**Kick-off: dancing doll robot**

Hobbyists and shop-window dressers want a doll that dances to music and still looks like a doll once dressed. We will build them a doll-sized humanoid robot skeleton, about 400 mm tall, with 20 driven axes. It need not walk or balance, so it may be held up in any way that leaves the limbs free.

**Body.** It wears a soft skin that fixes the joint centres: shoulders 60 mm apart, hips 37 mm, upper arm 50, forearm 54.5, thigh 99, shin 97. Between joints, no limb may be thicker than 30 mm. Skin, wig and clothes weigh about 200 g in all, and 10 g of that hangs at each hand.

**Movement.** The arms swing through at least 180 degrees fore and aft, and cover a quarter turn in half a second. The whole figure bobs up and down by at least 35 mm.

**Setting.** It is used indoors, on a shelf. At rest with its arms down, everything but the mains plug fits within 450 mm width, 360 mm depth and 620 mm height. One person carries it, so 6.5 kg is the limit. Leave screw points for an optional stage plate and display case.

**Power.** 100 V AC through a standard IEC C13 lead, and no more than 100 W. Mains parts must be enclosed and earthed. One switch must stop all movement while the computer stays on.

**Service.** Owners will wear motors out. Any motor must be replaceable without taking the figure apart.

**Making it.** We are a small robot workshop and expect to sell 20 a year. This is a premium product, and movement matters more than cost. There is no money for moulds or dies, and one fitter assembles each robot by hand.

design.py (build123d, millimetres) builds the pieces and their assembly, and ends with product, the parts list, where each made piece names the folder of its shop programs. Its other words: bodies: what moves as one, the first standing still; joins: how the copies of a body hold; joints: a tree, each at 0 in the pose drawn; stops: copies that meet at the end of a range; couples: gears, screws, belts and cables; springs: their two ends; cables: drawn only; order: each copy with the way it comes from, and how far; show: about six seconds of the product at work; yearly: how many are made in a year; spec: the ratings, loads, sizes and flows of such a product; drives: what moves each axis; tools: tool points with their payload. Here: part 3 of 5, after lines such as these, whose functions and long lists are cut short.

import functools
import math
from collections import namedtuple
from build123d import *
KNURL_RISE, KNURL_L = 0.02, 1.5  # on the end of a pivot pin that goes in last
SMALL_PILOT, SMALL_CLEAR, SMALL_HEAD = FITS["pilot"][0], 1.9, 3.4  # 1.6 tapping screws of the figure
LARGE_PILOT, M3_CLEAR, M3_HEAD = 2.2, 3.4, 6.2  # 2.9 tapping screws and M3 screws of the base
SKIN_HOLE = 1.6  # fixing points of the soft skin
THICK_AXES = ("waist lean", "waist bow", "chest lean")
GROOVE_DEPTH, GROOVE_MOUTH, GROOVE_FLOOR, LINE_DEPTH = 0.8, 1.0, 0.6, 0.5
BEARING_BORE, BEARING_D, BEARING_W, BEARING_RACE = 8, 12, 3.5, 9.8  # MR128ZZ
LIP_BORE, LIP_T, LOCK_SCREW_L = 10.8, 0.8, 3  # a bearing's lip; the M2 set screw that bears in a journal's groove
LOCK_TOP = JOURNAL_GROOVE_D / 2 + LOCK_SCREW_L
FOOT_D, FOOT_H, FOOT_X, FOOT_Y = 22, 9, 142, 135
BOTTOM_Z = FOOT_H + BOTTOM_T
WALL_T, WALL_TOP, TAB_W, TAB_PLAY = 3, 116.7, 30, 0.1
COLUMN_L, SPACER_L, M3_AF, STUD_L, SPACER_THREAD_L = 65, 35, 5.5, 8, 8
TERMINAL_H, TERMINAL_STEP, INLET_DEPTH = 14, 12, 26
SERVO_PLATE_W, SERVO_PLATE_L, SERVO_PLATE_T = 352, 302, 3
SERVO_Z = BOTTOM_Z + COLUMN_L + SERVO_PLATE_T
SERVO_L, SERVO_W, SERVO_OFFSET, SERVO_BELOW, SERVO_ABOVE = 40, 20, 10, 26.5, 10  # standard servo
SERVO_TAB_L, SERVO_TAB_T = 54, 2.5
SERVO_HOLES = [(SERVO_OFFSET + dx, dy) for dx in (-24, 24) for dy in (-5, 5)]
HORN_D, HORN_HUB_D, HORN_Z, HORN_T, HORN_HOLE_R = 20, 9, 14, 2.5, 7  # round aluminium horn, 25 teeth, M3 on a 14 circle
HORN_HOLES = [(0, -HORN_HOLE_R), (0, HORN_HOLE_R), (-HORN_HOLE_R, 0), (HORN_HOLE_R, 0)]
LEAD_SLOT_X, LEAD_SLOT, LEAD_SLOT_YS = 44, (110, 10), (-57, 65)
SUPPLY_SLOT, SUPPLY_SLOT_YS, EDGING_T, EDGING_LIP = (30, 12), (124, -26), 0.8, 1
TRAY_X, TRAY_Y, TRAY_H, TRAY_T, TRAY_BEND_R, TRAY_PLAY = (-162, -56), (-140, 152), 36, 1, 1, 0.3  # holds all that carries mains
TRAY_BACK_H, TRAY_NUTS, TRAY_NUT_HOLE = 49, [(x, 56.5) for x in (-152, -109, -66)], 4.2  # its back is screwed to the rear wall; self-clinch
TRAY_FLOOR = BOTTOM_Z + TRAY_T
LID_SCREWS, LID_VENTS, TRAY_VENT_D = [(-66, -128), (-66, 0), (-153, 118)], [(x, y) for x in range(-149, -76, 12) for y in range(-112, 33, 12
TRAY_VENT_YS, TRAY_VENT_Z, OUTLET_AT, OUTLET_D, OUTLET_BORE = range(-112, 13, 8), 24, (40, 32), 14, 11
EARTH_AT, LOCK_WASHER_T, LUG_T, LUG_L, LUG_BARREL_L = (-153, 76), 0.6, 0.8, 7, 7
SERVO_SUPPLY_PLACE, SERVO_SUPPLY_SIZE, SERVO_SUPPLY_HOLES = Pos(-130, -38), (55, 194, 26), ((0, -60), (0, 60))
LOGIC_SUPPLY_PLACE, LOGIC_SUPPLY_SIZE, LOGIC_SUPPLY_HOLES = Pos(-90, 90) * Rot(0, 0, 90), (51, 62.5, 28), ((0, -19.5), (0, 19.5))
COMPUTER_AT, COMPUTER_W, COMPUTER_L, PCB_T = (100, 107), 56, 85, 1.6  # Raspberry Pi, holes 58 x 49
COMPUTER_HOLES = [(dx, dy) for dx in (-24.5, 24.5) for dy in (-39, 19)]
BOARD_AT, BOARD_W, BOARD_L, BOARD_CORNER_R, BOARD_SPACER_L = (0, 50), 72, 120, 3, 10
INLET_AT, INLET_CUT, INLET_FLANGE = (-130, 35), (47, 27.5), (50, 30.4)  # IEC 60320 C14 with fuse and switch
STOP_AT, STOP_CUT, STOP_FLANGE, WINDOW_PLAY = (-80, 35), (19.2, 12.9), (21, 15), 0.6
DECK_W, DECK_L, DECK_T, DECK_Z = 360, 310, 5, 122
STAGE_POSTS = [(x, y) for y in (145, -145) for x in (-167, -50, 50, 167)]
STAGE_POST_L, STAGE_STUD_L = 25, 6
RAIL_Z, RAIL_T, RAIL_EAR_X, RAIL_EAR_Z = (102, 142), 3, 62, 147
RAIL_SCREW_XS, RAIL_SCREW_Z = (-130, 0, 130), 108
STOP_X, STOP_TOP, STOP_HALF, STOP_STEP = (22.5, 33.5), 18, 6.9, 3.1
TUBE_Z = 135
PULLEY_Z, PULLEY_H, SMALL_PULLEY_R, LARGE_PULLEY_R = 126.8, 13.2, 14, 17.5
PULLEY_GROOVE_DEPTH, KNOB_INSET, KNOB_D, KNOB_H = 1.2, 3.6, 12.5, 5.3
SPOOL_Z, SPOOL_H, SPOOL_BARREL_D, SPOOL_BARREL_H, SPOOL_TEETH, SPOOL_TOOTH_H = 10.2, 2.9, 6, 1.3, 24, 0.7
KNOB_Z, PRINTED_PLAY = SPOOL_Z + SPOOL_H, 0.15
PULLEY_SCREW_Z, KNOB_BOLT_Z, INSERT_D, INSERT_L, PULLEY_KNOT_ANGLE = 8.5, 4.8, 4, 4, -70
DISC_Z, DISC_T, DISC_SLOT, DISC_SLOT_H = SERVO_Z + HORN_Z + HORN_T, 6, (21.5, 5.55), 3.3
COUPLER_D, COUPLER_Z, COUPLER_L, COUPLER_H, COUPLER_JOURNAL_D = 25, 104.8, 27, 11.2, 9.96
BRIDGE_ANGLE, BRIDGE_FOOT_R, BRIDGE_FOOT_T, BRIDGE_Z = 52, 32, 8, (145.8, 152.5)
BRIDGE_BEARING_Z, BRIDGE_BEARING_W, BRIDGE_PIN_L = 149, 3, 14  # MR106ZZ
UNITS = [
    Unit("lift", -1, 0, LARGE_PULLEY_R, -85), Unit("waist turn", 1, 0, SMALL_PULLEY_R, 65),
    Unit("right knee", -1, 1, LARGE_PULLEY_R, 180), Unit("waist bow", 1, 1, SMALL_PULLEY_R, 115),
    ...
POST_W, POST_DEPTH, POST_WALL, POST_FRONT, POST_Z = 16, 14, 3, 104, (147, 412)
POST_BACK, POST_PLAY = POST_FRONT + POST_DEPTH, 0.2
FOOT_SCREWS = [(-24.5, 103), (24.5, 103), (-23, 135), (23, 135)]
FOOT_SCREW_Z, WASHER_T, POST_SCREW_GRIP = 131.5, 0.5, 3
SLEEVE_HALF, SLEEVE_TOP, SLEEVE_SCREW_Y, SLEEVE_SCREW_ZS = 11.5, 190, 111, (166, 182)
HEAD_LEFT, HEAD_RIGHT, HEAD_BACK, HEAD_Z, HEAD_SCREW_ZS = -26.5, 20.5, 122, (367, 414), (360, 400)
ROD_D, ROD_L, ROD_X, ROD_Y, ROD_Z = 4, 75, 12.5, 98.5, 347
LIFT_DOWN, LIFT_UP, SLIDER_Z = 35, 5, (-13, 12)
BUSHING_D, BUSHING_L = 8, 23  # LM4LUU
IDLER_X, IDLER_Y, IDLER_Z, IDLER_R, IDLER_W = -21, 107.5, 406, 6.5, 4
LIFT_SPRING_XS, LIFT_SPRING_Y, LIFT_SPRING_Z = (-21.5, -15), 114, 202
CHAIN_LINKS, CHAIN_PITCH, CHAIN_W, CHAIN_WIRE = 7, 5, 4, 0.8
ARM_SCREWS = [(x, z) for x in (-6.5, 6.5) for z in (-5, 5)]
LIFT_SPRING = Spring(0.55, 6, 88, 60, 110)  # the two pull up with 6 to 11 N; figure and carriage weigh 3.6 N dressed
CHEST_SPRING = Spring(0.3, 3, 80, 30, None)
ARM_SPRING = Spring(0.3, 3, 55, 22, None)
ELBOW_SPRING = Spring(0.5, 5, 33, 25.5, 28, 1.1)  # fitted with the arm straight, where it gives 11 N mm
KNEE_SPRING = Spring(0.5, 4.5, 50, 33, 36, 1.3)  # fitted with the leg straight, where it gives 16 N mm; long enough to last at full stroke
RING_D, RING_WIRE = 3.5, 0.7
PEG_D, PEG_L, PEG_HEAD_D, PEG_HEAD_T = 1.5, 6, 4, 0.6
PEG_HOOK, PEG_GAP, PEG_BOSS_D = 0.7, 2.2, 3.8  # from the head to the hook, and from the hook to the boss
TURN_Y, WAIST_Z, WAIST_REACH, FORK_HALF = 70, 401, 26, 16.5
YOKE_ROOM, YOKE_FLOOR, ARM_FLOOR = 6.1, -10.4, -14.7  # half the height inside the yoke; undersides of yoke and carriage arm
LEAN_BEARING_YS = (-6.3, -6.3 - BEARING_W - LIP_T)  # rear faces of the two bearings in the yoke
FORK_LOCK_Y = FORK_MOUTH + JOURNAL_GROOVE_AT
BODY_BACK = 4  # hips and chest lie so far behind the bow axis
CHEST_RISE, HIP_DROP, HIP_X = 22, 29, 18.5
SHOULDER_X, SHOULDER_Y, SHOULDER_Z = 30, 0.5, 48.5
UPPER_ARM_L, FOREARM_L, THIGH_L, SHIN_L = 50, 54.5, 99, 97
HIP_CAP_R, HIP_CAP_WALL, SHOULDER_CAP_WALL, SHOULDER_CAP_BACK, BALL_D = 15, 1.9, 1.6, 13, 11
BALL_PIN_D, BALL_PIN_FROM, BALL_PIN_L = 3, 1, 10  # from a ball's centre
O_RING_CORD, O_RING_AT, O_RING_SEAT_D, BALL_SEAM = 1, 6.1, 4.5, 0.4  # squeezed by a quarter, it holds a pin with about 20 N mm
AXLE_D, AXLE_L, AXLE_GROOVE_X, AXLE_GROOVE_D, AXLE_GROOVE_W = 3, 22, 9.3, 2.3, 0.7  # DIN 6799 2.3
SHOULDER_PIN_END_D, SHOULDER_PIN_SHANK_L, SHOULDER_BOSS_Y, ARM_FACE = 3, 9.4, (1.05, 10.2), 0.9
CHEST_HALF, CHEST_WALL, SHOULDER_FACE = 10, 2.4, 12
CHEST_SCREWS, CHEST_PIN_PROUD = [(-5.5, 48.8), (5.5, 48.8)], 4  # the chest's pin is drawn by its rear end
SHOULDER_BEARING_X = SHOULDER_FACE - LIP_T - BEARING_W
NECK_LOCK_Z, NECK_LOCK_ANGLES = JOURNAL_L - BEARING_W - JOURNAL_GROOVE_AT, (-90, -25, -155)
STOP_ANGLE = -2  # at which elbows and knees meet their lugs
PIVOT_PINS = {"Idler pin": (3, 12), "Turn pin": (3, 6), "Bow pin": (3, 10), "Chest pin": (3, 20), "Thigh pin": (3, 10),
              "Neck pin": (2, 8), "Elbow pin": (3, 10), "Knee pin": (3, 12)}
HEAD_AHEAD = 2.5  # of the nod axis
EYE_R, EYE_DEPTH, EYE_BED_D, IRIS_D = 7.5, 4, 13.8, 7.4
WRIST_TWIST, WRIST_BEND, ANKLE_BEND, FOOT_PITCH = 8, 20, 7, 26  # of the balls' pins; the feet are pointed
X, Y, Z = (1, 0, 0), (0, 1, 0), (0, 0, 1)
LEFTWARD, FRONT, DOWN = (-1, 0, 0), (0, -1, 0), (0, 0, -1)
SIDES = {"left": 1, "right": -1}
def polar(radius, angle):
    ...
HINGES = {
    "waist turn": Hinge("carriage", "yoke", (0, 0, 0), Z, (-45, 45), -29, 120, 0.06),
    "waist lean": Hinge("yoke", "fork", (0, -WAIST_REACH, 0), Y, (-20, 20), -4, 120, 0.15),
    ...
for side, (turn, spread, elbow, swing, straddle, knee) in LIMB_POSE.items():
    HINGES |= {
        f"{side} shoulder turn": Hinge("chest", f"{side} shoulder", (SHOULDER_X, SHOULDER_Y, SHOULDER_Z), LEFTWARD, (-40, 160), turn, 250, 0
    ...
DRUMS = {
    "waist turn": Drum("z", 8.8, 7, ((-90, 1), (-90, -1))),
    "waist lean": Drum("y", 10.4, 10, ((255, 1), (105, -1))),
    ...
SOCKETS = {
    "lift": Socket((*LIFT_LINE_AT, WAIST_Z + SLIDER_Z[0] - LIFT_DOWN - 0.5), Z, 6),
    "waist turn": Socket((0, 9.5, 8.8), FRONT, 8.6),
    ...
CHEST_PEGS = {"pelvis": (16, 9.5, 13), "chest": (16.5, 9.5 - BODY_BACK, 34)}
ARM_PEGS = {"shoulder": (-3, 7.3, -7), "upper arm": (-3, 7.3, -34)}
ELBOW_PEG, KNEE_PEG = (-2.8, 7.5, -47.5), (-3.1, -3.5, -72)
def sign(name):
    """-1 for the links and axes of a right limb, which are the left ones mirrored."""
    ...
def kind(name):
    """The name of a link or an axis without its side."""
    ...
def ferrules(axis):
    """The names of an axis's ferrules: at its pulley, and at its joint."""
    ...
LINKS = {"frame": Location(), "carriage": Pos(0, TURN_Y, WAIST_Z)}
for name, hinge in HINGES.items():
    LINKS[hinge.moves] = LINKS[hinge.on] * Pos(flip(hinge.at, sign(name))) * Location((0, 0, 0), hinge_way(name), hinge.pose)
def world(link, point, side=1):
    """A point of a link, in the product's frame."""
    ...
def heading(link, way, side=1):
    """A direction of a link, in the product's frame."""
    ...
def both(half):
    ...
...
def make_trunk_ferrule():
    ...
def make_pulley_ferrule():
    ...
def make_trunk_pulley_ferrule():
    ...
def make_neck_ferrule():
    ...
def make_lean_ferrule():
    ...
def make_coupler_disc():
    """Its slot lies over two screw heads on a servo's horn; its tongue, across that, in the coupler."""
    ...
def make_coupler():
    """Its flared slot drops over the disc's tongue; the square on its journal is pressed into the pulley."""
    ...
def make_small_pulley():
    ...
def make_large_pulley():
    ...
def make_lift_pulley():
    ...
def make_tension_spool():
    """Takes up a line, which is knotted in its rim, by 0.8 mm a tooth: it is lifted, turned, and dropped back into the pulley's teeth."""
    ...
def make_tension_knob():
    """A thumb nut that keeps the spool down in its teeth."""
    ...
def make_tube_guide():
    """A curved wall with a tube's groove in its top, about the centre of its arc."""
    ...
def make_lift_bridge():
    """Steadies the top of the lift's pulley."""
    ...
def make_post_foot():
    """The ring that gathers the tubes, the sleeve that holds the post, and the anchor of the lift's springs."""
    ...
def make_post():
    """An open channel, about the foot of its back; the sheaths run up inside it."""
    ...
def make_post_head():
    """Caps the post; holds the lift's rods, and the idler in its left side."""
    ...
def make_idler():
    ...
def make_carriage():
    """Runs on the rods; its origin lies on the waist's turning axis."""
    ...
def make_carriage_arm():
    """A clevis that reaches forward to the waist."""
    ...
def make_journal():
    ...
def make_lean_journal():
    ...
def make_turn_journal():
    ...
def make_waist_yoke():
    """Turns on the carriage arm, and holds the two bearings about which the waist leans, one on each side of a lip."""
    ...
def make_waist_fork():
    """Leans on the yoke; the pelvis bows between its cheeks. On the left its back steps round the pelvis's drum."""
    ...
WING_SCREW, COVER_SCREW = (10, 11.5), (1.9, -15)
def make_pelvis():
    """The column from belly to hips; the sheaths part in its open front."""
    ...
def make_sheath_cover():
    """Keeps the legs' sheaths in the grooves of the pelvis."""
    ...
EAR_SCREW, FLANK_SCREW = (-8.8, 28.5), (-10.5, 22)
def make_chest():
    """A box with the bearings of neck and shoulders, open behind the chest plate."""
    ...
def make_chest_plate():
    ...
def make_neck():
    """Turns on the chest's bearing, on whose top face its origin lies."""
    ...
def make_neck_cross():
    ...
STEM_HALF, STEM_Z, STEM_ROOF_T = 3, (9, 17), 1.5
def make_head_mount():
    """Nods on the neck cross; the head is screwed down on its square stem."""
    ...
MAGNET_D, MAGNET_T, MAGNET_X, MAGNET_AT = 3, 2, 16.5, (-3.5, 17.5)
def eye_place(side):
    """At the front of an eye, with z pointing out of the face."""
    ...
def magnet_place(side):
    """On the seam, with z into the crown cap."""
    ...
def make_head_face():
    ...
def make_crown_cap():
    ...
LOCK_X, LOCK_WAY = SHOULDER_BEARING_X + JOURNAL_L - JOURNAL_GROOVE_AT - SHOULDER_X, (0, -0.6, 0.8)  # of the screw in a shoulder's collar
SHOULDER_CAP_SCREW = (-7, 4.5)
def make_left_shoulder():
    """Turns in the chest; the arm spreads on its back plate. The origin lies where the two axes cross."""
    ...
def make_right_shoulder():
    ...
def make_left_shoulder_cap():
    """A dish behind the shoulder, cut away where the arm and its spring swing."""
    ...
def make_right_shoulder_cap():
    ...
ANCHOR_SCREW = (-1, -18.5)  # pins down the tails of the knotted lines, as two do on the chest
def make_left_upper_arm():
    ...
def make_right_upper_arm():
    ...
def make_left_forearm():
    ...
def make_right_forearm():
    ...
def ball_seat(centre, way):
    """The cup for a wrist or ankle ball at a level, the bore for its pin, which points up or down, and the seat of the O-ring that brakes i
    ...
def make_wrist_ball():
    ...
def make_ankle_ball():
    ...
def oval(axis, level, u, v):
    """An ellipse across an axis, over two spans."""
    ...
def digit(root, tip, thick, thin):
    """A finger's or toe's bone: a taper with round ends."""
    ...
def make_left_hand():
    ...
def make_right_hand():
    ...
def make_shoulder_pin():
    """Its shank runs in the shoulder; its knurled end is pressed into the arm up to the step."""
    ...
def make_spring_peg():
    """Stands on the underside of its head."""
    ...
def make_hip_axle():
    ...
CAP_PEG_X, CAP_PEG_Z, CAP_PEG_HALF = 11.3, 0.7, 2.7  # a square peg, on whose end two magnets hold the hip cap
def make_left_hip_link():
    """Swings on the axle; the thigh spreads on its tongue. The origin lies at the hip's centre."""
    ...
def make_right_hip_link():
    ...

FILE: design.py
def make_left_hip_cap():
    """A hollow ball with a window for the sheaths and a slot for the thigh."""
    half = CAP_PEG_HALF + PRINTED_PLAY
    with BuildPart() as part:
        Sphere(HIP_CAP_R, rotation=(0, 90, 0))
        Sphere(HIP_CAP_R - HIP_CAP_WALL, rotation=(0, 90, 0), mode=CUT)
        block((8.2, 13.4), both(4), (CAP_PEG_Z - 4, CAP_PEG_Z + 4), 1.5, "x")
        block((8.2, CAP_PEG_X), both(half), (CAP_PEG_Z - half, CAP_PEG_Z + half), mode=CUT)
        hole("x", (0, CAP_PEG_Z), MAGNET_D + 0.1, (CAP_PEG_X, CAP_PEG_X + MAGNET_T))
        hole("x", (0, 0), 15.4, (-HIP_CAP_R, 0))
        block((-HIP_CAP_R, -12.7), both(HIP_CAP_R), both(HIP_CAP_R), mode=CUT)
        plate("y", [(-HIP_CAP_R, -3.5), (-7, -3.5, 1.5), (-7, HIP_CAP_R), (-HIP_CAP_R, HIP_CAP_R)], (-HIP_CAP_R, 2), CUT)
        plate("y", [(-HIP_CAP_R, -4), (4.5, -4), (14, -10.5), (14, -HIP_CAP_R), (-HIP_CAP_R, -HIP_CAP_R)], (-7.6, 5.8), CUT, edge=1.5)
    return part.part


def make_right_hip_cap():
    return right_hand(make_left_hip_cap())


CLIP_AT, CLIP_ZS = (0.6, -5.8), (-19, -39.3, -53)


def make_left_thigh():
    knee = (0, -THIGH_L)
    with BuildPart() as part:
        with BuildPart(mode=Mode.PRIVATE) as tongue:
            drum("knee return", (-4.7, -1.5))
        add(Pos(0, *knee) * tongue.part)
        plate("y", [(-4.5, 4.5, 4.4), (-4.5, -3), (-3.2, -8), (3.2, -8), (4.5, -3), (4.5, 4.5, 4.4)], (3, 5.3))
        block(both(3.2), (-5.2, -3), (-8, -5.5))
        drum("thigh spread", (-5.6, -3), slant=True)
        plate("y", [(-3.2, -6.6), (3.2, -6.6), (3.2, -14), (1.5, -45), (-1.5, -45), (-3.2, -14)], (-5.2, 5.3), edge=0.7)
        plate("x", [(-5, -7), (5, -7), (5, -30), (4, -72), (-3.5, -72), (-3.5, -64), (-5, -58)], both(2.25), edge=0.7)
        plate("y", [(2, -22), (8.5, -27), (8, -64, 6), (2, -65.5)], (-0.6, 1.6))  # fin
        # Drilled tabs: fixing points of the skin.
        plate("z", [(2, -5), (13.3, -4.5, 1), (13.3, 1.6, 1), (2, 1.6)], (-29.5, -27))
        block((2, 13.3), (-3.8, -1), (-35.3, -28), 1, "y")
        hole("y", (10.5, -32.5), SKIN_HOLE, (-3.8, -1))
        block((-10.3, -2), (-3.5, 1), (-41.5, -39.3), 1)
        block((-10.3, -5), (-2.5, 0), (-47.5, -40), 1, "y")
        hole("y", (-7.7, -44.8), SKIN_HOLE, (-2.5, 0))
        # The knee's sheath runs down the front edge, snapped into three clips, to its ferrule.
        for top in CLIP_ZS:
            block((-2.2, 2.8), (-7.4, -4), (top - 2.7, top), 0.8)
            hole("z", CLIP_AT, 1.5, (top - 2.7, top))
            block((CLIP_AT[0] - 0.45, CLIP_AT[0] + 0.45), (-7.4, CLIP_AT[1]), (top - 2.7, top), mode=CUT)
        block((-1.7, 3.5), (-7, 4), (-84, -69), 2.2, "x", edge=0.7)
        boss("x", (-2, -80.5), 5.5, (3.4, 4.6), edge=0.6)
        hole("x", (0.5, -72.5), SMALL_PILOT, (3.5, 1))
        plate("y", [(-2.2, -64), (-4.7, -72), (-4.7, -93), (-1.5, -93), (-1.5, -84), (0, -84), (0, -64)], both(3.5))
        socket("knee")
        knot_bore("knee return", (0, *knee))
        for y in ((5.3, 3), (-3, -5.6)):
            seat("y", (0, 0), "press 3", y)
        seat("x", knee, "run 3", (-1.5, -4.7))
    return part.part


def make_right_thigh():
    return right_hand(make_left_thigh())


KNEE_SCREW_ANGLE, KNEE_SCREW_R = 165, 9  # pins down the tail of the knee's line


def make_left_shin():
    cuff = -SHIN_L + 4.8
    with BuildPart() as part:
        drum("knee", (-1.2, 3))
        boss("x", (0, 0), 15, (3, 6.5), edge=1.5)
        boss("x", (0, 0), 14, (-5, -7), edge=0.8)
        plate("y", [(-6.9, 0), (-5, 0), (-5, -11), (2.9, -11), (2.9, 0), (6.4, 0), (6.4, -19, 5), (5.4, -27), (1, -27), (-6.9, -16, 3)], (-4.5, 5), edge=0.6)
        plate("y", [(0.7, -22), (5.7, -22), (5.3, -45, 60), (2.8, -85), (-1, -85), (-1, -76), (0.8, -48, 60)], both(3.7), edge=0.9)
        plate("x", [(-4, -22), (5, -22), (6.5, -34, 20), (3.5, -62, 40), (3.5, -84), (0, -84), (0, -22)], (1.6, 3.4))  # calf rib
        boss("z", (0, 0), 8, (-83, cuff), edge=0.5)
        boss("z", (0, 0), 9, (-85, -87), edge=0.5)
        block((0.5, 6.3), (-5.2, -2), (-41, -36.5), 1, "y")  # fixing point of the skin
        hole("y", (3.8, -38.8), SKIN_HOLE, (-5.2, -2))
        peg_seat("x", KNEE_PEG, -1)
        lug = -3.5 + 12.4 * math.tan(math.radians(STOP_ANGLE))  # meets the front of the thigh
        plate("x", [(lug, 6), (-7.5, 5.5), (-6.3, 12.4, 1), (lug, 12.4)], (-1.2, 3))
        plate("x", [(lug, 9.4), (-6.8, 9.4), (-6.3, 12.4, 1), (lug, 12.4)], (-4.2, -1.2))
        rim = [point_on("x", polar(radius, KNEE_SCREW_ANGLE), DRUMS["knee"].level) for radius in (5, KNEE_SCREW_R, 11)]
        bar(*rim[:2], SMALL_PILOT, CUT)
        bar(*rim[1:], SMALL_HEAD, CUT)
        knot_bore("knee")
        hole("x", (0, -12), 2, (6.4, 4))
        for x in ((-7, -5), (-1.2, 5.5)):
            seat("x", (0, 0), "press 3", x)
        hole("x", (0, 0), 2, (5.5, 6.5))  # to drive the pin out
        ball_seat(-SHIN_L, 1)
    return part.part


def make_right_shin():
    return right_hand(make_left_shin())


# The foot from heel to toes, as it would stand flat: y, across its width, across its height below the ankle.
FOOT_ROWS = [(7, (-1.5, 1.5), (-9.5, -6.5)), (6.1, (-3.6, 3.6), (-11.5, -4)), (3.5, (-5, 5), (-12.5, -1.5)), (-1, (-5.8, 5.8), (-12.5, -0.5)),
             (-6, (-5.8, 6), (-12.2, -1.5)), (-13, (-6.3, 6.6), (-12.2, -4)), (-20, (-7.3, 7.2), (-12.5, -6.3)), (-26, (-7.6, 7.2), (-12.5, -7.8)),
             (-30, (-7, 6), (-12.2, -8.8)), (-31.5, (-5, 3.5), (-11.3, -9.7))]
TOES = [(-4.7, -37.5, 4.2), (-1.3, -37, 3), (1.3, -36, 2.8), (3.6, -34.5, 2.7), (5.6, -32.5, 2.6)]  # x, tip, thickness


@functools.cache
def make_left_foot():
    with BuildPart() as part:
        with BuildPart(mode=Mode.PRIVATE) as flat:
            loft([oval("y", *row) for row in FOOT_ROWS])
            for x, tip, thick in TOES:
                digit((0.85 * x, tip + 11, -10), (x, tip, -10.8), thick * 1.08, thick * 0.92)
        add(Rot(FOOT_PITCH, 0, 0) * flat.part)
        ball_seat(0, -1)
    return part.part


def make_right_foot():
    return right_hand(make_left_foot())


# ---------------------------------------------------------------- springs
def hook_length(pegs, side):
    start, end = (world(link if link in LINKS else f"{side} {link}", point, SIDES[side]) for link, point in pegs.items())
    return round((end - start).length + PEG_D + 0.3, 2)


def wound(name, angle):
    """The length of line that a drum winds up over an angle."""
    return math.radians(angle) * (DRUMS[name].radius - LINE_DEPTH)


SPRINGS = {
    "Lift spring": LIFT_SPRING,
    "Left chest spring": CHEST_SPRING._replace(fitted=hook_length(CHEST_PEGS, "left")),
    "Right chest spring": CHEST_SPRING._replace(fitted=hook_length(CHEST_PEGS, "right")),
    "Left arm spring": ARM_SPRING._replace(fitted=hook_length(ARM_PEGS, "left")),
    "Right arm spring": ARM_SPRING._replace(fitted=hook_length(ARM_PEGS, "right")),
    "Elbow spring": ELBOW_SPRING._replace(fitted=round(ELBOW_SPRING.fitted + wound("elbow return", HINGES["left elbow"].pose), 1)),
    "Left knee spring": KNEE_SPRING._replace(fitted=round(KNEE_SPRING.fitted + wound("knee return", HINGES["left knee"].pose), 1)),
    "Right knee spring": KNEE_SPRING._replace(fitted=round(KNEE_SPRING.fitted + wound("knee return", HINGES["right knee"].pose), 1)),
}


def coil(name):
    spring = SPRINGS[name]
    with BuildPart() as part:
        with BuildSketch():
            Circle(spring.outer / 2)
            Circle(spring.outer / 2 - spring.wire, mode=CUT)
        extrude(amount=spring.fitted)
    return part.part


def make_lift_spring():
    return coil("Lift spring")


def make_left_chest_spring():
    return coil("Left chest spring")


def make_right_chest_spring():
    return coil("Right chest spring")


def make_left_arm_spring():
    return coil("Left arm spring")


def make_right_arm_spring():
    return coil("Right arm spring")


def make_elbow_spring():
    return coil("Elbow spring")


def make_left_knee_spring():
    return coil("Left knee spring")


def make_right_knee_spring():
    return coil("Right knee spring")


# ---------------------------------------------------------------- bought parts
def screw(diameter, length, head_d, head_h, point, tip_d):
    """A pan head with a cross recess; the shank points down and tapers to its tip."""
    with BuildPart() as part:
        lathe("z", (0, 0), [(0, -length), (tip_d / 2, -length), (diameter / 2, point - length), (diameter / 2, 0), (head_d / 2, 0),
                            (head_d / 2, 0.5 * head_h), (0.32 * head_d, head_h), (0, head_h)])
        for x, y in ((0.26, 0.06), (0.06, 0.26)):
            block(both(x * head_d), both(y * head_d), (0.45 * head_h, head_h), mode=CUT)
    return part.part


def make_pan_screw(diameter, length):  # ISO 7045
    head_d, head_h = {2.5: (5, 2.1), 3: (5.6, 2.4)}[diameter]
    return screw(diameter, length, head_d, head_h, 0.12 * diameter, 0.76 * diameter)


def make_tapping_screw(diameter, length):
    return screw(diameter, length, 1.9 * diameter, 0.83 * diameter, 0.8 * diameter, 0.2 * diameter)


def hexagon(height):
    """A prism over an M3 spanner's width."""
    with BuildSketch() as sketch:
        RegularPolygon(M3_AF / 2, 6, major_radius=False)
    extrude(sketch.sketch, height)


def make_bolt(length):  # ISO 4017 M3
    with BuildPart() as part:
        hexagon(2)
        lathe("z", (0, 0), [(0, 0), (1.5, 0), (1.5, 0.36 - length), (1.14, -length), (0, -length)])
    return part.part


def make_nut():  # ISO 4032 M3
    with BuildPart() as part:
        hexagon(2.4)
        hole("z", (0, 0), 3, (0, 2.4))
    return part.part


def make_lock_nut():  # ISO 10511 M3
    with BuildPart() as part:
        hexagon(2.4)
        lathe("z", (0, 0), [(0, 2.4), (2.6, 2.4), (2.2, 4), (0, 4)])
        hole("z", (0, 0), 3, (0, 4))
    return part.part


def make_cap_screw(length):  # ISO 4762 M3
    with BuildPart() as part:
        lathe("z", (0, 0), [(0, -length), (1.14, -length), (1.5, 0.36 - length), (1.5, 0), (2.75, 0), (2.75, 2.7), (2.5, 3), (0, 3)])
        plate("z", [polar(1.44, 60 * corner) for corner in range(6)], (1.35, 3), CUT)
    return part.part


def make_set_screw():  # ISO 4026 M2
    with BuildPart() as part:
        lathe("z", (0, 0), [(0, -LOCK_SCREW_L), (0.75, -LOCK_SCREW_L), (1, 0.24 - LOCK_SCREW_L), (1, 0), (0, 0)])
        plate("z", [polar(0.52, 60 * corner) for corner in range(6)], (-1.17, 0), CUT)
    return part.part


def make_stud():  # self-clinching M3 x 8, its head flush in the sheet
    with BuildPart() as part:
        lathe("z", (0, 0), [(0, 0), (1.5, 0), (1.5, 7.64), (1.14, 8), (0, 8)])
    return part.part


def make_clinch_nut():  # self-clinching M3, its shank in the sheet
    with BuildPart() as part:
        lathe("z", (0, 0), [(1.5, -0.9), (TRAY_NUT_HOLE / 2, -0.9), (TRAY_NUT_HOLE / 2, 0), (3.15, 0), (3.15, 1.5), (1.5, 1.5)])
    return part.part


def make_o_ring():
    with BuildPart() as part:
        Torus((BALL_PIN_D + O_RING_CORD) / 2, O_RING_CORD / 2)
    return part.part


def make_pin(diameter, length, knurl_at=None):
    """A dowel pin or a plain shaft; a knurl begins so far from its lower end."""
    radius, edge = diameter / 2, diameter / 10
    with BuildPart() as part:
        lathe("z", (0, 0), [(0, 0), (radius - edge, 0), (radius, edge), (radius, length - edge), (radius - edge, length), (0, length)])
        if knurl_at is not None:
            boss("z", (0, 0), diameter + 2 * KNURL_RISE, (knurl_at + edge, knurl_at + edge + KNURL_L))
    return part.part


def make_pivot_pin(name):
    return make_pin(*PIVOT_PINS[name], knurl_at=CHEST_PIN_PROUD if name == "Chest pin" else 0)


def make_edging(length, width):
    """A rubber channel round the edge of a slot in the servo plate."""
    with BuildPart() as part:
        for low, high, grow in ((-EDGING_T, 0, EDGING_LIP), (0, SERVO_PLATE_T, 0), (SERVO_PLATE_T, SERVO_PLATE_T + EDGING_T, EDGING_LIP)):
            with BuildSketch(Plane.XY.offset(low)):
                SlotOverall(length + 2 * grow, width + 2 * grow)
                SlotOverall(length - 2 * EDGING_T, width - 2 * EDGING_T, mode=CUT)
            extrude(amount=high - low)
    return part.part


def make_outlet_grommet():
    bore, neck, rim = OUTLET_BORE / 2, OUTLET_D / 2, OUTLET_D / 2 + EDGING_LIP
    with BuildPart() as part:
        lathe("z", (0, 0), [(bore, -TRAY_T - 1.5), (rim, -TRAY_T - 1.5), (rim, -TRAY_T), (neck, -TRAY_T), (neck, 0), (rim, 0), (rim, 1.5), (bore, 1.5)])
    return part.part


def make_clip():  # DIN 6799 2.3
    with BuildPart() as part:
        with BuildSketch():
            Circle(3)
            Circle(AXLE_GROOVE_D / 2, mode=CUT)
            Polygon((0, -0.97), (1, -0.97), (3, -1.1), (3, 1.1), (1, 0.97), (0, 0.97), align=None, mode=CUT)
        extrude(amount=0.6)
    return part.part


def make_ring(bore, outside, width):
    """A bearing's ring, a bushing or a disc."""
    with BuildPart() as part:
        lathe("z", (0, 0), [(bore / 2, 0), (outside / 2, 0), (outside / 2, width), (bore / 2, width)])
    return part.part


def make_spacer(length, thread, stud=0):
    """A hexagon spacer, tapped from below, with a stud on top or tapped through."""
    with BuildPart() as part:
        hexagon(length)
        hole("z", (0, 0), thread, (0, SPACER_THREAD_L if stud else length))
        if stud:
            boss("z", (0, 0), thread, (length, length + stud), edge=0.4)
    return part.part


def make_lug():
    """A ring terminal whose barrel is bent up."""
    with BuildPart() as part:
        block(both(3), (-3, LUG_L + 1), (0, LUG_T), 2.5)
        boss("z", (0, LUG_L), 3.4, (0, LUG_BARREL_L))
        hole("z", (0, 0), 3.2, (0, LUG_T))
    return part.part


def make_rubber_foot():
    with BuildPart() as part:
        lathe("z", (0, 0), [(0, 0), (FOOT_D / 2, 0), (0.42 * FOOT_D, -FOOT_H), (0, -FOOT_H)])
    return part.part


def make_servo_case():
    """A standard servo about its output shaft, standing on the underside of its tabs."""
    with BuildPart() as part:
        block((SERVO_OFFSET - SERVO_L / 2, SERVO_OFFSET + SERVO_L / 2), both(SERVO_W / 2), (-SERVO_BELOW, SERVO_ABOVE), 1.5)
        block((SERVO_OFFSET - SERVO_TAB_L / 2, SERVO_OFFSET + SERVO_TAB_L / 2), both(9), (0, SERVO_TAB_T), 1)
        boss("z", (0, 0), 14, (SERVO_ABOVE, SERVO_ABOVE + 2))
        hole("z", (0, 0), 6.1, (4, SERVO_ABOVE + 2))
        hole("z", (0, 0), 8.1, (4, 6.1))
        for at in SERVO_HOLES:
            hole("z", at, M3_CLEAR, (0, SERVO_TAB_T))
    return part.part


def make_servo_output():
    """The splined shaft with its round horn and that horn's screw."""
    top = HORN_Z + HORN_T
    with BuildPart() as part:
        boss("z", (0, 0), 6, (4.1, HORN_Z))
        boss("z", (0, 0), 8, (4.1, 6))
        boss("z", (0, 0), HORN_HUB_D, (SERVO_ABOVE + 2.3, HORN_Z))
        boss("z", (0, 0), HORN_D, (HORN_Z, top))
        boss("z", (0, 0), 5.2, (top, top + 2), edge=1)
        for at in HORN_HOLES:
            hole("z", at, 3, (HORN_Z, top))  # M3
    return part.part


def make_supply(size, holes, ends=(1,)):
    """An enclosed supply with its screw terminals on a step at +y, or at both ends."""
    width, length, height = size
    with BuildPart() as part:
        block(both(width / 2), both(length / 2), (0, height))
        for end in ends:
            block(both(width / 2), (end * (length / 2 - TERMINAL_STEP), end * length / 2), (TERMINAL_H, height), mode=CUT)
        for x in range(-int(width / 2) + 8, int(width / 2) - 6, 7):
            block((x, x + 3), both(length / 2 - 20), (height - 1, height), mode=CUT)
        for at in holes:
            hole("z", at, 3, (0, 5))
    return part.part


def make_computer():
    with BuildPart() as part:
        block(both(COMPUTER_W / 2), both(COMPUTER_L / 2), (0, PCB_T), 3)
        for x, height in (((-26, -10), 13.5), ((-8, 6), 16), ((10, 24), 16)):  # network and USB
            block(x, (COMPUTER_L / 2 - 18, COMPUTER_L / 2 + 2), (PCB_T, PCB_T + height))
        block((-27, -22), (-35, 15), (PCB_T, PCB_T + 8.5))  # pin header
        block((-10, 5), (-20, -5), (PCB_T, PCB_T + 2.5))  # processor
        block((21.5, 29), (-35.5, -27), (PCB_T, PCB_T + 3.2))  # USB-C supply socket
        for at in COMPUTER_HOLES:
            hole("z", at, 2.7, (0, PCB_T))
    return part.part


def make_inlet():
    with BuildPart() as part:
        block(both(INLET_FLANGE[0] / 2), both(INLET_FLANGE[1] / 2), (0, 2), 2)
        block(both(INLET_CUT[0] / 2 - 0.1), both(INLET_CUT[1] / 2 - 0.1), (-INLET_DEPTH, 0))
        for y in mirrored((INLET_CUT[1] / 2 - 0.1, INLET_CUT[1] / 2 + 0.5)):  # snap barbs
            block(both(5), y, (-TRAY_T - 2, -TRAY_T))
        plate("z", [(-21, -10), (-21, 10), (-9, 10), (-5, 6), (-5, -6), (-9, -10)], (2, -15), CUT)
        block((10, 20), both(8), (2, 5))
    return part.part


def make_stop_switch():
    with BuildPart() as part:
        block(both(STOP_FLANGE[0] / 2), both(STOP_FLANGE[1] / 2), (0, 2))
        block(both(9.5), both(6.35), (-11, 0))
        for x in mirrored((STOP_CUT[0] / 2 - 0.1, STOP_CUT[0] / 2 + 0.5)):  # snap barbs
            block(x, both(3), (-TRAY_T - 2, -TRAY_T))
        plate("y", [(-8.3, 2), (8.3, 2), (8.3, 5.1), (-8.3, 3)], both(5))
        for x in mirrored((3.1, 3.9)):
            block(x, both(2.4), (-17.1, -11))
    return part.part


def make_eyeball(iris=False):
    """The white shell of an acrylic eye, or the lens set in it."""
    with BuildPart() as part:
        with Locations((0, 0, -EYE_R)):
            Sphere(EYE_R, rotation=(90, 0, 0))
        block(both(EYE_R), both(EYE_R), (-EYE_DEPTH, 0), mode=KEEP)
        boss("z", (0, 0), IRIS_D, (-2.5, 1), mode=KEEP if iris else CUT)
    return part.part


def make_spring_ring():
    with BuildPart() as part:
        Torus((RING_D - RING_WIRE) / 2, RING_WIRE / 2, rotation=(0, 90, 0))
    return part.part


def make_chain():
    """Oval links, each turned across the last, rising from the wire of the lowest."""
    with BuildPart() as part:
        for link in range(CHAIN_LINKS):
            across = Plane.XZ if link % 2 else Plane.YZ
            with BuildSketch(across.offset(-CHAIN_WIRE / 2)) as outline:
                with Locations((0, (link + 0.5) * CHAIN_PITCH + CHAIN_WIRE / 2)):
                    SlotOverall(CHAIN_PITCH + 2 * CHAIN_WIRE, CHAIN_W, rotation=90)
                    SlotOverall(CHAIN_PITCH, CHAIN_W - 2 * CHAIN_WIRE, rotation=90, mode=CUT)
            extrude(outline.sketch, CHAIN_WIRE)
    return part.part


# ---------------------------------------------------------------- places of the small parts
def along(link, point, way, side=1, across=None):
    """On a link at a point, with z along a way."""
    z_dir = heading(link, way, side)
    across = across or (X if abs(way[0]) < 0.9 else Y)
    return Plane(world(link, point, side), x_dir=heading(link, across, side).cross(z_dir).cross(z_dir), z_dir=z_dir).location


def upright(spots, z):
    return [Pos(x, y, z) for x, y in spots]


def inverted(spots, z):
    return [Pos(x, y, z) * Rot(180, 0, 0) for x, y in spots]


def limbs(link, point, way, across=None):
    """The same place on the left and on the right limb."""
    return [along(link if link in LINKS else f"{name} {link}", point, way, side, across) for name, side in SIDES.items()]


def pulley_place(unit, z):
    return Pos(*unit_at(unit), z) * Rot(0, 0, unit.knob)


def knob_place(unit, z):
    return pulley_place(unit, PULLEY_Z) * Pos(unit.radius - KNOB_INSET, 0, z)


def socket_link(axis):
    return "frame" if axis == "lift" else HINGES[axis].on


def ferrule_places(name):
    """Where the ferrules of one kind sit, at pulleys or at joints."""
    places = []
    for unit in UNITS:
        (at_pulley, at_joint), (mouth, way, _) = ferrules(unit.axis), SOCKETS[kind(unit.axis)]
        if name == at_pulley:
            places.append(unit_place(unit, TUBE_Z) * Pos(STOP_X[0], 0) * Rot(0, -90, 0))
        elif name == at_joint:
            places.append(along(socket_link(unit.axis), mouth, way, sign(unit.axis)))
    return places


def ball_pins(joints, ends, level=BALL_PIN_FROM):
    """Along the pins of two balls: those that point up into the limbs, then those that point down into hands or feet."""
    return [place * Pos(0, 0, level) for place in (*joints.values(), *(end * Rot(180, 0, 0) for end in ends.values()))]


def spring_place(start, end, peg_way, reach):
    """For a spring whose hook lies round a peg at start, and which points at end."""
    z_dir = (end - start).normalized()
    return Plane(start - z_dir * reach, x_dir=peg_way.cross(z_dir), z_dir=z_dir).location


def hooked(pegs, name):
    """A spring between two pegs of one side: the links, the pegs, and its place."""
    links = [link if link in LINKS else f"{name} {link}" for link in pegs]
    start, end = (world(link, point, SIDES[name]) for link, point in zip(links, pegs.values()))
    return links, (start, end), spring_place(start, end, heading(links[0], Y), (PEG_D + 0.3) / 2)


def return_aim(axis, peg):
    """A return spring points from its peg at the place where its line runs onto the drum."""
    return peg[0], math.copysign(DRUMS[f"{kind(axis)} return"].radius - LINE_DEPTH, peg[1]), 0


# The return springs: the axis, the link that carries the spring, the spring, its peg and that peg's direction.
RETURNS = [(f"{name} elbow", f"{name} forearm", "Elbow spring", ELBOW_PEG, Y) for name in SIDES]
RETURNS += [(f"{name} knee", f"{name} shin", f"{name.title()} knee spring", KNEE_PEG, X) for name in SIDES]
RETURN_PLACES = [spring_place(world(link, at, sign(link)), world(link, return_aim(axis, at), sign(link)), heading(link, way), (PEG_D + SPRINGS[spring].wire) / 2)
                 for axis, link, spring, at, way in RETURNS]
RING_PLACES = [place * Pos(0, 0, SPRINGS[spring].fitted - SPRINGS[spring].wire / 2 + RING_D / 2 - RING_WIRE) for place, (_, _, spring, _, _) in zip(RETURN_PLACES, RETURNS)]
CHAIN_FOOT = LIFT_SPRING_Z + LIFT_SPRING.fitted - LIFT_SPRING.wire / 2 - CHAIN_WIRE / 2
CHAIN_TOP = CHAIN_FOOT + CHAIN_LINKS * CHAIN_PITCH + 1.5 * CHAIN_WIRE

# Ball bearings on hollow journals: the link with the outer ring, the link with the journal, and the place of the journal's flange.
JOURNALS = [("chest", "neck", along("neck", (0, 0, -BEARING_W), Z)),
            *[("chest", f"{name} shoulder", along("chest", (SHOULDER_BEARING_X, SHOULDER_Y, SHOULDER_Z), X, side)) for name, side in SIDES.items()]]
LEAN_BEARINGS = [("yoke", "fork", along("yoke", (0, y, 0), FRONT)) for y in LEAN_BEARING_YS]
BEARINGS = [*JOURNALS, *LEAN_BEARINGS, ("yoke", "carriage", along("yoke", (0, 0, YOKE_FLOOR), Z))]
# The set screws in the journals' grooves: the link, a point on the journal's axis, and the way outward.
LOCKS = [("fork", (0, FORK_LOCK_Y, 0), Z), *[("neck", (0, 0, NECK_LOCK_Z), (*polar(1, angle), 0)) for angle in NECK_LOCK_ANGLES],
         *[(f"{name} shoulder", (side * LOCK_X, 0, 0), LOCK_WAY) for name, side in SIDES.items()]]
# The screws that pin down the tails of lines: the link, the seat of the head, and the way outward.
ANCHORS = [("chest", (6.5, -8.5, 7), FRONT), ("upper arm", (ANCHOR_SCREW[0], -5, ANCHOR_SCREW[1]), FRONT), ("chest", (CHEST_HALF, *FLANK_SCREW), X),
           ("pelvis", (WING_SCREW[0], -7, WING_SCREW[1]), FRONT), ("shin", (DRUMS["knee"].level, *polar(KNEE_SCREW_R, KNEE_SCREW_ANGLE)), (0, *polar(1, KNEE_SCREW_ANGLE)))]
WRISTS = {name: LINKS[f"{name} forearm"] * Pos(0, 0, -FOREARM_L) * Rot(0, 0, side * WRIST_TWIST) for name, side in SIDES.items()}
HANDS = {name: WRISTS[name] * Rot(0, -side * WRIST_BEND, 0) for name, side in SIDES.items()}
ANKLES = {name: LINKS[f"{name} shin"] * Pos(0, 0, -SHIN_L) for name in SIDES}
FEET = {name: ANKLES[name] * Rot(-side * ANKLE_BEND, 0, 0) for name, side in SIDES.items()}
SMALL_UNITS = [unit for unit in UNITS if unit.radius == SMALL_PULLEY_R]
LARGE_UNITS = [unit for unit in UNITS[1:] if unit.radius == LARGE_PULLEY_R]
STRONG_UNITS = [unit for unit in UNITS if kind(unit.axis) in (*THICK_AXES, "thigh swing", "thigh spread", "knee", "elbow")]  # these have the waist's servo
PLAIN_UNITS = [unit for unit in UNITS if unit not in STRONG_UNITS]
# The springs' pegs: the link, the point that the hook lies round, and the way of the head.
PEGS = [*[(link, point, Y) for link, point in (CHEST_PEGS | ARM_PEGS).items()], ("forearm", ELBOW_PEG, Y), ("shin", KNEE_PEG, LEFTWARD)]
PEG_PLACES = [place * Pos(0, 0, PEG_HOOK) * Rot(180, 0, 0) for peg in PEGS for place in limbs(*peg)]
HIP_MAGNETS = [place for way in (LEFTWARD, X) for place in limbs("hip", (CAP_PEG_X, 0, CAP_PEG_Z), way)]
REAR = Pos(0, DECK_L / 2, 0) * Rot(90, 0, 0)  # the outer face of the rear wall, with z into the base
HEAD = LINKS["head"] * Pos(0, -HEAD_AHEAD, 0)

# ---------------------------------------------------------------- assembly
if __name__ == "__main__":
    m3 = {length: make_pan_screw(3, length) for length in (4, 6, 10, 20)}
    m25 = {length: make_pan_screw(2.5, length) for length in (6, 8)}
    large, small, short = make_tapping_screw(2.9, 13), make_tapping_screw(1.6, 6), make_tapping_screw(1.6, 3)

    def copies(piece, places):
        return [place * piece for place in places]

    assembly = Compound(children=[
        Pos(0, 0, FOOT_H) * make_bottom_plate(),  # Bottom plate-1
        *copies(make_rubber_foot(), upright([(x, y) for x in both(FOOT_X) for y in both(FOOT_Y)], FOOT_H)),  # Rubber foot
        Pos(0, WALL_T - DECK_L / 2, 0) * Rot(90, 0, 0) * make_front_wall(),  # Front wall-1
        *copies(make_side_wall(), [Pos(x, 0, 0) * Rot(90, 90, 0) for x in (-DECK_W / 2, DECK_W / 2 - WALL_T)]),  # Side wall
        REAR * make_rear_wall(),  # Rear wall-1

        REAR * Pos(0, 0, -RAIL_T) * make_rear_rail(),  # Rear rail-1
        *copies(m3[6], [REAR * Pos(x, RAIL_SCREW_Z, WALL_T) for x in RAIL_SCREW_XS]),  # Rail screw
        *copies(m3[4], [REAR * Pos(x, RAIL_EAR_Z, 0) for x in both(RAIL_EAR_X)]),  # Case screw
        REAR * Pos(*INLET_AT, WALL_T) * Rot(0, 180, 0) * make_inlet(),  # Mains inlet-1
        REAR * Pos(*STOP_AT, WALL_T) * Rot(0, 180, 0) * make_stop_switch(),  # Stop switch-1
        *copies(make_clinch_nut(), [REAR * Pos(*at, WALL_T + TRAY_T) for at in TRAY_NUTS]),  # Tray nut
        *copies(m3[6], [REAR * Pos(*at) * Rot(0, 180, 0) for at in TRAY_NUTS]),  # Tray screw
        *copies(make_spacer(COLUMN_L, 3, STUD_L), upright(STAGE_POSTS, BOTTOM_Z)),  # Column
        *copies(m3[10], inverted(STAGE_POSTS + TRAY_SCREW_SPOTS, FOOT_H)),  # Bottom screw
        Pos(0, 0, BOTTOM_Z) * make_mains_tray(),  # Mains tray-1
        Pos(TRAY_X[1], *OUTLET_AT) * Rot(0, 90, 0) * make_outlet_grommet(),  # Outlet grommet-1
        Pos(*EARTH_AT, BOTTOM_Z) * make_stud(),  # Earth stud-1
        Pos(*EARTH_AT, TRAY_FLOOR) * make_ring(3.2, 6, LOCK_WASHER_T),  # Earth lock washer-1
        Pos(*EARTH_AT, TRAY_FLOOR + LOCK_WASHER_T) * make_lug(),  # Earth lug-1
        Pos(*EARTH_AT, TRAY_FLOOR + LOCK_WASHER_T + LUG_T) * make_lock_nut(),  # Earth nut-1
        Pos(0, 0, TRAY_FLOOR) * SERVO_SUPPLY_PLACE * make_supply(SERVO_SUPPLY_SIZE, SERVO_SUPPLY_HOLES, (-1, 1)),  # Servo supply-1
        Pos(0, 0, TRAY_FLOOR) * LOGIC_SUPPLY_PLACE * make_supply(LOGIC_SUPPLY_SIZE, LOGIC_SUPPLY_HOLES),  # Logic supply-1
        *copies(make_spacer(TRAY_H - TRAY_T, 3), upright(LID_SCREWS, TRAY_FLOOR)),  # Lid spacer
        Pos(0, 0, BOTTOM_Z + TRAY_H) * make_tray_lid(),  # Tray lid-1
        *copies(m3[6], upright(LID_SCREWS, BOTTOM_Z + TRAY_H + TRAY_T)),  # Lid screw
        *copies(make_spacer(BOARD_SPACER_L, 2.5), upright(COMPUTER_SPOTS, BOTTOM_Z) + upright(BOARD_SPOTS, SERVO_Z)),  # Board spacer
        *copies(m25[8], inverted(COMPUTER_SPOTS, FOOT_H) + inverted(BOARD_SPOTS, SERVO_Z - SERVO_PLATE_T)),  # Spacer screw
        Pos(*COMPUTER_AT, BOTTOM_Z + BOARD_SPACER_L) * make_computer(),  # Computer-1
        Pos(*BOARD_AT, SERVO_Z + BOARD_SPACER_L) * make_servo_board(),  # Servo board-1
        *copies(m25[6], upright(COMPUTER_SPOTS, BOTTOM_Z + BOARD_SPACER_L + PCB_T) + upright(BOARD_SPOTS, SERVO_Z + BOARD_SPACER_L + PCB_T)),  # Board screw
        Pos(0, 0, SERVO_Z - SERVO_PLATE_T) * make_servo_plate(),  # Servo plate-1
        *copies(make_edging(*LEAD_SLOT), [Pos(0, 0, SERVO_Z - SERVO_PLATE_T) * place for place in LEAD_SLOTS]),  # Lead grommet
        *copies(make_edging(*SUPPLY_SLOT), [Pos(0, 0, SERVO_Z - SERVO_PLATE_T) * place for place in SUPPLY_SLOTS]),  # Supply grommet
        *copies(make_servo_case(), [unit_place(unit, SERVO_Z) for unit in PLAIN_UNITS]),  # Servo case
        *copies(make_servo_output(), [pulley_place(unit, SERVO_Z) for unit in PLAIN_UNITS]),  # Servo output
        *copies(make_servo_case(), [unit_place(unit, SERVO_Z) for unit in STRONG_UNITS]),  # Waist servo case
        *copies(make_servo_output(), [pulley_place(unit, SERVO_Z) for unit in STRONG_UNITS]),  # Waist servo output
        *copies(m3[6], upright(SERVO_SCREW_SPOTS, SERVO_Z + SERVO_TAB_T)),  # Servo screw
        *copies(make_cap_screw(4), [pulley_place(unit, DISC_Z) * Pos(*at) for unit in UNITS for at in HORN_HOLES[:2]]),  # Horn screw
        *copies(make_coupler_disc(), [pulley_place(unit, DISC_Z) for unit in UNITS]),  # Coupler disc
        *copies(make_spacer(SPACER_L, 3, STUD_L), upright(STAGE_POSTS, SERVO_Z)),  # Deck spacer
        Pos(0, 0, DECK_Z - DECK_T) * make_deck(),  # Deck-1
        *copies(make_spacer(STAGE_POST_L, 3, STAGE_STUD_L), upright(STAGE_POSTS, DECK_Z)),  # Stage post
        *copies(make_pulley_plate(), [unit_place(unit, DECK_Z) for unit in UNITS]),  # Pulley plate
        *copies(large, inverted(PLATE_SCREW_SPOTS, DECK_Z - DECK_T)),  # Plate screw
        *copies(make_pulley_ferrule(), ferrule_places("Pulley ferrule")),  # Pulley ferrule
        *copies(make_trunk_pulley_ferrule(), ferrule_places("Trunk pulley ferrule")),  # Trunk pulley ferrule
        *copies(make_ferrule(), ferrule_places("Ferrule")),  # Ferrule
        *copies(make_trunk_ferrule(), ferrule_places("Trunk ferrule")),  # Trunk ferrule
        ferrule_places("Neck ferrule")[0] * make_neck_ferrule(),  # Neck ferrule-1
        ferrule_places("Lean ferrule")[0] * make_lean_ferrule(),  # Lean ferrule-1
        *copies(make_coupler(), [pulley_place(unit, COUPLER_Z) for unit in UNITS]),  # Coupler
        pulley_place(UNITS[0], PULLEY_Z) * make_lift_pulley(),  # Lift pulley-1
        *copies(make_small_pulley(), [pulley_place(unit, PULLEY_Z) for unit in SMALL_UNITS]),  # Small pulley
        *copies(make_large_pulley(), [pulley_place(unit, PULLEY_Z) for unit in LARGE_UNITS]),  # Large pulley
        *copies(large, [pulley_place(unit, PULLEY_Z + PULLEY_SCREW_Z) for unit in UNITS]),  # Pulley screw
        *copies(make_tension_spool(), [knob_place(unit, SPOOL_Z) for unit in UNITS]),  # Tension spool
        *copies(make_ring(3.2, 7, WASHER_T), [knob_place(unit, KNOB_Z) for unit in NUTTED]),  # Spool washer
        *copies(make_nut(), [knob_place(unit, KNOB_Z + WASHER_T) for unit in NUTTED]),  # Spool nut
        *copies(make_tension_knob(), [knob_place(unit, KNOB_Z) for unit in KNOBBED]),  # Tension knob
        *copies(make_ring(3, INSERT_D, -INSERT_L), [knob_place(unit, KNOB_Z) * Rot(180, 0, 0) for unit in KNOBBED]),  # Knob insert
        *copies(make_bolt(12), [knob_place(unit, KNOB_BOLT_Z) * Rot(180, 0, 30) for unit in UNITS]),  # Knob bolt
        *copies(make_tube_guide(), [guide_place(unit, DECK_Z) for unit in GUIDED]),  # Tube guide
        *copies(large, inverted(GUIDE_SCREW_SPOTS, DECK_Z - DECK_T)),  # Guide screw
        BRIDGE_PLACE * make_lift_bridge(),  # Lift bridge-1
        pulley_place(UNITS[0], BRIDGE_BEARING_Z) * make_ring(6, 7.7, BRIDGE_BEARING_W),  # Bridge bearing inner ring-1
        pulley_place(UNITS[0], BRIDGE_BEARING_Z) * make_ring(7.8, 10, BRIDGE_BEARING_W),  # Bridge bearing outer ring-1
        pulley_place(UNITS[0], BRIDGE_BEARING_Z + BRIDGE_BEARING_W - BRIDGE_PIN_L) * make_pin(6, BRIDGE_PIN_L),  # Bridge pin-1
        *copies(m3[20], upright(BRIDGE_SCREWS, DECK_Z + BRIDGE_FOOT_T)),  # Bridge screw
        Pos() * make_post_foot(),  # Post foot-1
        *copies(m3[20], upright(FOOT_SCREWS, FOOT_SCREW_Z)),  # Foot screw
        *copies(make_ring(3.2, 7, WASHER_T), inverted(BRIDGE_SCREWS + FOOT_SCREWS, DECK_Z - DECK_T)),  # Washer
        *copies(make_lock_nut(), inverted(BRIDGE_SCREWS + FOOT_SCREWS, DECK_Z - DECK_T - WASHER_T)),  # Nut
        Pos(0, POST_BACK, POST_Z[0]) * Rot(0, 0, 180) * make_post(),  # Post-1
        Pos() * make_post_head(),  # Post head-1
        *copies(m3[6], [along("frame", (POST_W / 2 + POST_SCREW_GRIP, SLEEVE_SCREW_Y, z), X) for z in SLEEVE_SCREW_ZS]
                + [along("frame", (0, POST_BACK + POST_SCREW_GRIP, z), Y) for z in HEAD_SCREW_ZS]),  # Post screw
        *copies(make_pin(ROD_D, ROD_L), upright([(x, ROD_Y) for x in both(ROD_X)], ROD_Z)),  # Lift rod
        along("frame", (IDLER_X, IDLER_Y, IDLER_Z), X) * make_idler(),  # Idler-1
        along("frame", (HEAD_LEFT, IDLER_Y, IDLER_Z), X) * make_pivot_pin("Idler pin"),  # Idler pin-1
        *copies(make_lift_spring(), upright([(x, LIFT_SPRING_Y) for x in LIFT_SPRING_XS], LIFT_SPRING_Z)),  # Lift spring
        *copies(make_chain(), upright([(x, LIFT_SPRING_Y) for x in LIFT_SPRING_XS], CHAIN_FOOT)),  # Chain
        LINKS["carriage"] * make_carriage(),  # Carriage-1
        *copies(make_ring(ROD_D + 0.03, BUSHING_D, BUSHING_L), limbs("carriage", (ROD_X, ROD_Y - TURN_Y, SLIDER_Z[1]), DOWN)),  # Ball bushing
        LINKS["carriage"] * make_carriage_arm(),  # Carriage arm-1
        *copies(small, [along("carriage", (x, ROD_Y - TURN_Y - 7.2, z), FRONT) for x, z in ARM_SCREWS]),  # Carriage screw
        along("carriage", (0, 0, ARM_FLOOR), Z) * make_turn_journal(),  # Turn journal-1
        along("carriage", (0, 0, 13), DOWN) * make_pivot_pin("Turn pin"),  # Turn pin-1
        *copies(make_journal(), [place for _, _, place in JOURNALS]),  # Journal
        LEAN_BEARINGS[0][2] * make_lean_journal(),  # Lean journal-1
        *copies(make_ring(BEARING_BORE, BEARING_RACE - 0.1, BEARING_W), [place for _, _, place in BEARINGS]),  # Bearing inner ring
        *copies(make_ring(BEARING_RACE, BEARING_D, BEARING_W), [place for _, _, place in BEARINGS]),  # Bearing outer ring
        *copies(make_set_screw(), [along(*lock) * Pos(0, 0, LOCK_TOP) for lock in LOCKS]),  # Lock screw
        LINKS["yoke"] * make_waist_yoke(),  # Waist yoke-1
        LINKS["fork"] * make_waist_fork(),  # Waist fork-1
        *copies(make_pivot_pin("Bow pin"), limbs("fork", (FORK_HALF, 0, 0), LEFTWARD)),  # Bow pin
        LINKS["pelvis"] * make_pelvis(),  # Pelvis-1
        LINKS["pelvis"] * make_sheath_cover(),  # Sheath cover-1
        *copies(make_tapping_screw(1.6, 4.5), limbs("pelvis", (COVER_SCREW[0], -6, COVER_SCREW[1]), FRONT)),  # Cover screw
        LINKS["chest"] * make_chest(),  # Chest-1
        along("pelvis", (0, 9.8 + CHEST_PIN_PROUD, CHEST_RISE), FRONT) * make_pivot_pin("Chest pin"),  # Chest pin-1
        LINKS["chest"] * make_chest_plate(),  # Chest plate-1
        *copies(make_tapping_screw(1.6, 4.5), [along("chest", (x, -9.9, z), FRONT) for x, z in CHEST_SCREWS]),  # Chest screw
        *copies(small, limbs("chest", (CHEST_HALF, *EAR_SCREW), X)),  # Side screw
        *copies(short, [place for anchor in ANCHORS for place in limbs(*anchor)]),  # Anchor screw
        *copies(make_spring_peg(), PEG_PLACES),  # Spring peg
        hooked(CHEST_PEGS, "left")[2] * make_left_chest_spring(),  # Left chest spring-1
        hooked(CHEST_PEGS, "right")[2] * make_right_chest_spring(),  # Right chest spring-1
        LINKS["neck"] * make_neck(),  # Neck-1
        LINKS["cross"] * make_neck_cross(),  # Neck cross-1
        *copies(make_pivot_pin("Neck pin"), [along("cross", (0, -4, 0), Y), along("head", (4, 0, 0), LEFTWARD)]),  # Neck pin
        LINKS["head"] * make_head_mount(),  # Head mount-1
        HEAD * make_head_face(),  # Head face-1
        along("head", (0, 0, STEM_Z[1] + STEM_ROOF_T), Z) * small,  # Head screw-1
        HEAD * make_crown_cap(),  # Crown cap-1
        *copies(make_ring(0, MAGNET_D, MAGNET_T), [HEAD * magnet_place(side) * Rot(turn, 0, 0) for turn in (180, 0) for side in SIDES.values()] + HIP_MAGNETS),  # Magnet
        *copies(make_eyeball(), [HEAD * eye_place(side) for side in SIDES.values()]),  # Eyeball
        *copies(make_eyeball(iris=True), [HEAD * eye_place(side) for side in SIDES.values()]),  # Iris
        LINKS["left shoulder"] * make_left_shoulder(),  # Left shoulder-1
        LINKS["right shoulder"] * make_right_shoulder(),  # Right shoulder-1
        LINKS["left shoulder"] * make_left_shoulder_cap(),  # Left shoulder cap-1
        LINKS["right shoulder"] * make_right_shoulder_cap(),  # Right shoulder cap-1
        *copies(small, limbs("shoulder", (SHOULDER_CAP_SCREW[0], SHOULDER_CAP_BACK, SHOULDER_CAP_SCREW[1]), Y)),  # Cap screw
        LINKS["left upper arm"] * make_left_upper_arm(),  # Left upper arm-1
        LINKS["right upper arm"] * make_right_upper_arm(),  # Right upper arm-1
        *copies(make_shoulder_pin(), limbs("upper arm", (0, ARM_FACE + SHOULDER_PIN_SHANK_L, 0), FRONT)),  # Shoulder pin
        hooked(ARM_PEGS, "left")[2] * make_left_arm_spring(),  # Left arm spring-1
        hooked(ARM_PEGS, "right")[2] * make_right_arm_spring(),  # Right arm spring-1
        LINKS["left forearm"] * make_left_forearm(),  # Left forearm-1
        LINKS["right forearm"] * make_right_forearm(),  # Right forearm-1
        *copies(make_pivot_pin("Elbow pin"), limbs("forearm", (-6.3, 0, 0), X)),  # Elbow pin
        *copies(make_elbow_spring(), RETURN_PLACES[:2]),  # Elbow spring
        *copies(make_wrist_ball(), [WRISTS[name] * Rot(0, 0, 90 - 90 * side) for name, side in SIDES.items()]),  # Wrist ball
        *copies(make_pin(BALL_PIN_D, BALL_PIN_L), ball_pins(WRISTS, HANDS)),  # Wrist pin
        *copies(make_o_ring(), ball_pins(WRISTS, HANDS, O_RING_AT)),  # Wrist O-ring
        HANDS["left"] * make_left_hand(),  # Left hand-1
        HANDS["right"] * make_right_hand(),  # Right hand-1
        along("pelvis", (0, BODY_BACK, -HIP_DROP), X) * make_hip_axle(),  # Hip axle-1
        *copies(make_clip(), limbs("pelvis", (AXLE_GROOVE_X + 0.02, BODY_BACK, -HIP_DROP), X, FRONT)),  # Axle clip
        LINKS["left hip"] * make_left_hip_link(),  # Left hip link-1
        LINKS["right hip"] * make_right_hip_link(),  # Right hip link-1
        LINKS["left hip"] * make_left_hip_cap(),  # Left hip cap-1
        LINKS["right hip"] * make_right_hip_cap(),  # Right hip cap-1
        LINKS["left thigh"] * make_left_thigh(),  # Left thigh-1
        LINKS["right thigh"] * make_right_thigh(),  # Right thigh-1
        *copies(make_pivot_pin("Thigh pin"), limbs("thigh", (0, -5.3, 0), Y)),  # Thigh pin
        LINKS["left shin"] * make_left_shin(),  # Left shin-1
        LINKS["right shin"] * make_right_shin(),  # Right shin-1
        *copies(make_pivot_pin("Knee pin"), limbs("shin", (-7, 0, 0), X)),  # Knee pin
        RETURN_PLACES[2] * make_left_knee_spring(),  # Left knee spring-1
        RETURN_PLACES[3] * make_right_knee_spring(),  # Right knee spring-1
        *copies(make_spring_ring(), RING_PLACES),  # Spring ring
        *copies(make_ankle_ball(), [ANKLES[name] * Rot(0, 0, -90 * side) for name, side in SIDES.items()]),  # Ankle ball
        *copies(make_pin(BALL_PIN_D, BALL_PIN_L), ball_pins(ANKLES, FEET)),  # Ankle pin
        *copies(make_o_ring(), ball_pins(ANKLES, FEET, O_RING_AT)),  # Ankle O-ring
        FEET["left"] * make_left_foot(),  # Left foot-1
        FEET["right"] * make_right_foot(),  # Right foot-1
    ])


# ---------------------------------------------------------------- lines and sheaths
def stop(link, point, way, side=1):
    """A point on a cable's way, and its direction there."""
    return [link, [round(value, 3) for value in world(link, point, side)], [round(value, 4) for value in heading(link, way, side)]]


def backward(stops):
    return [[link, point, [-value for value in way]] for link, point, way in reversed(stops)]
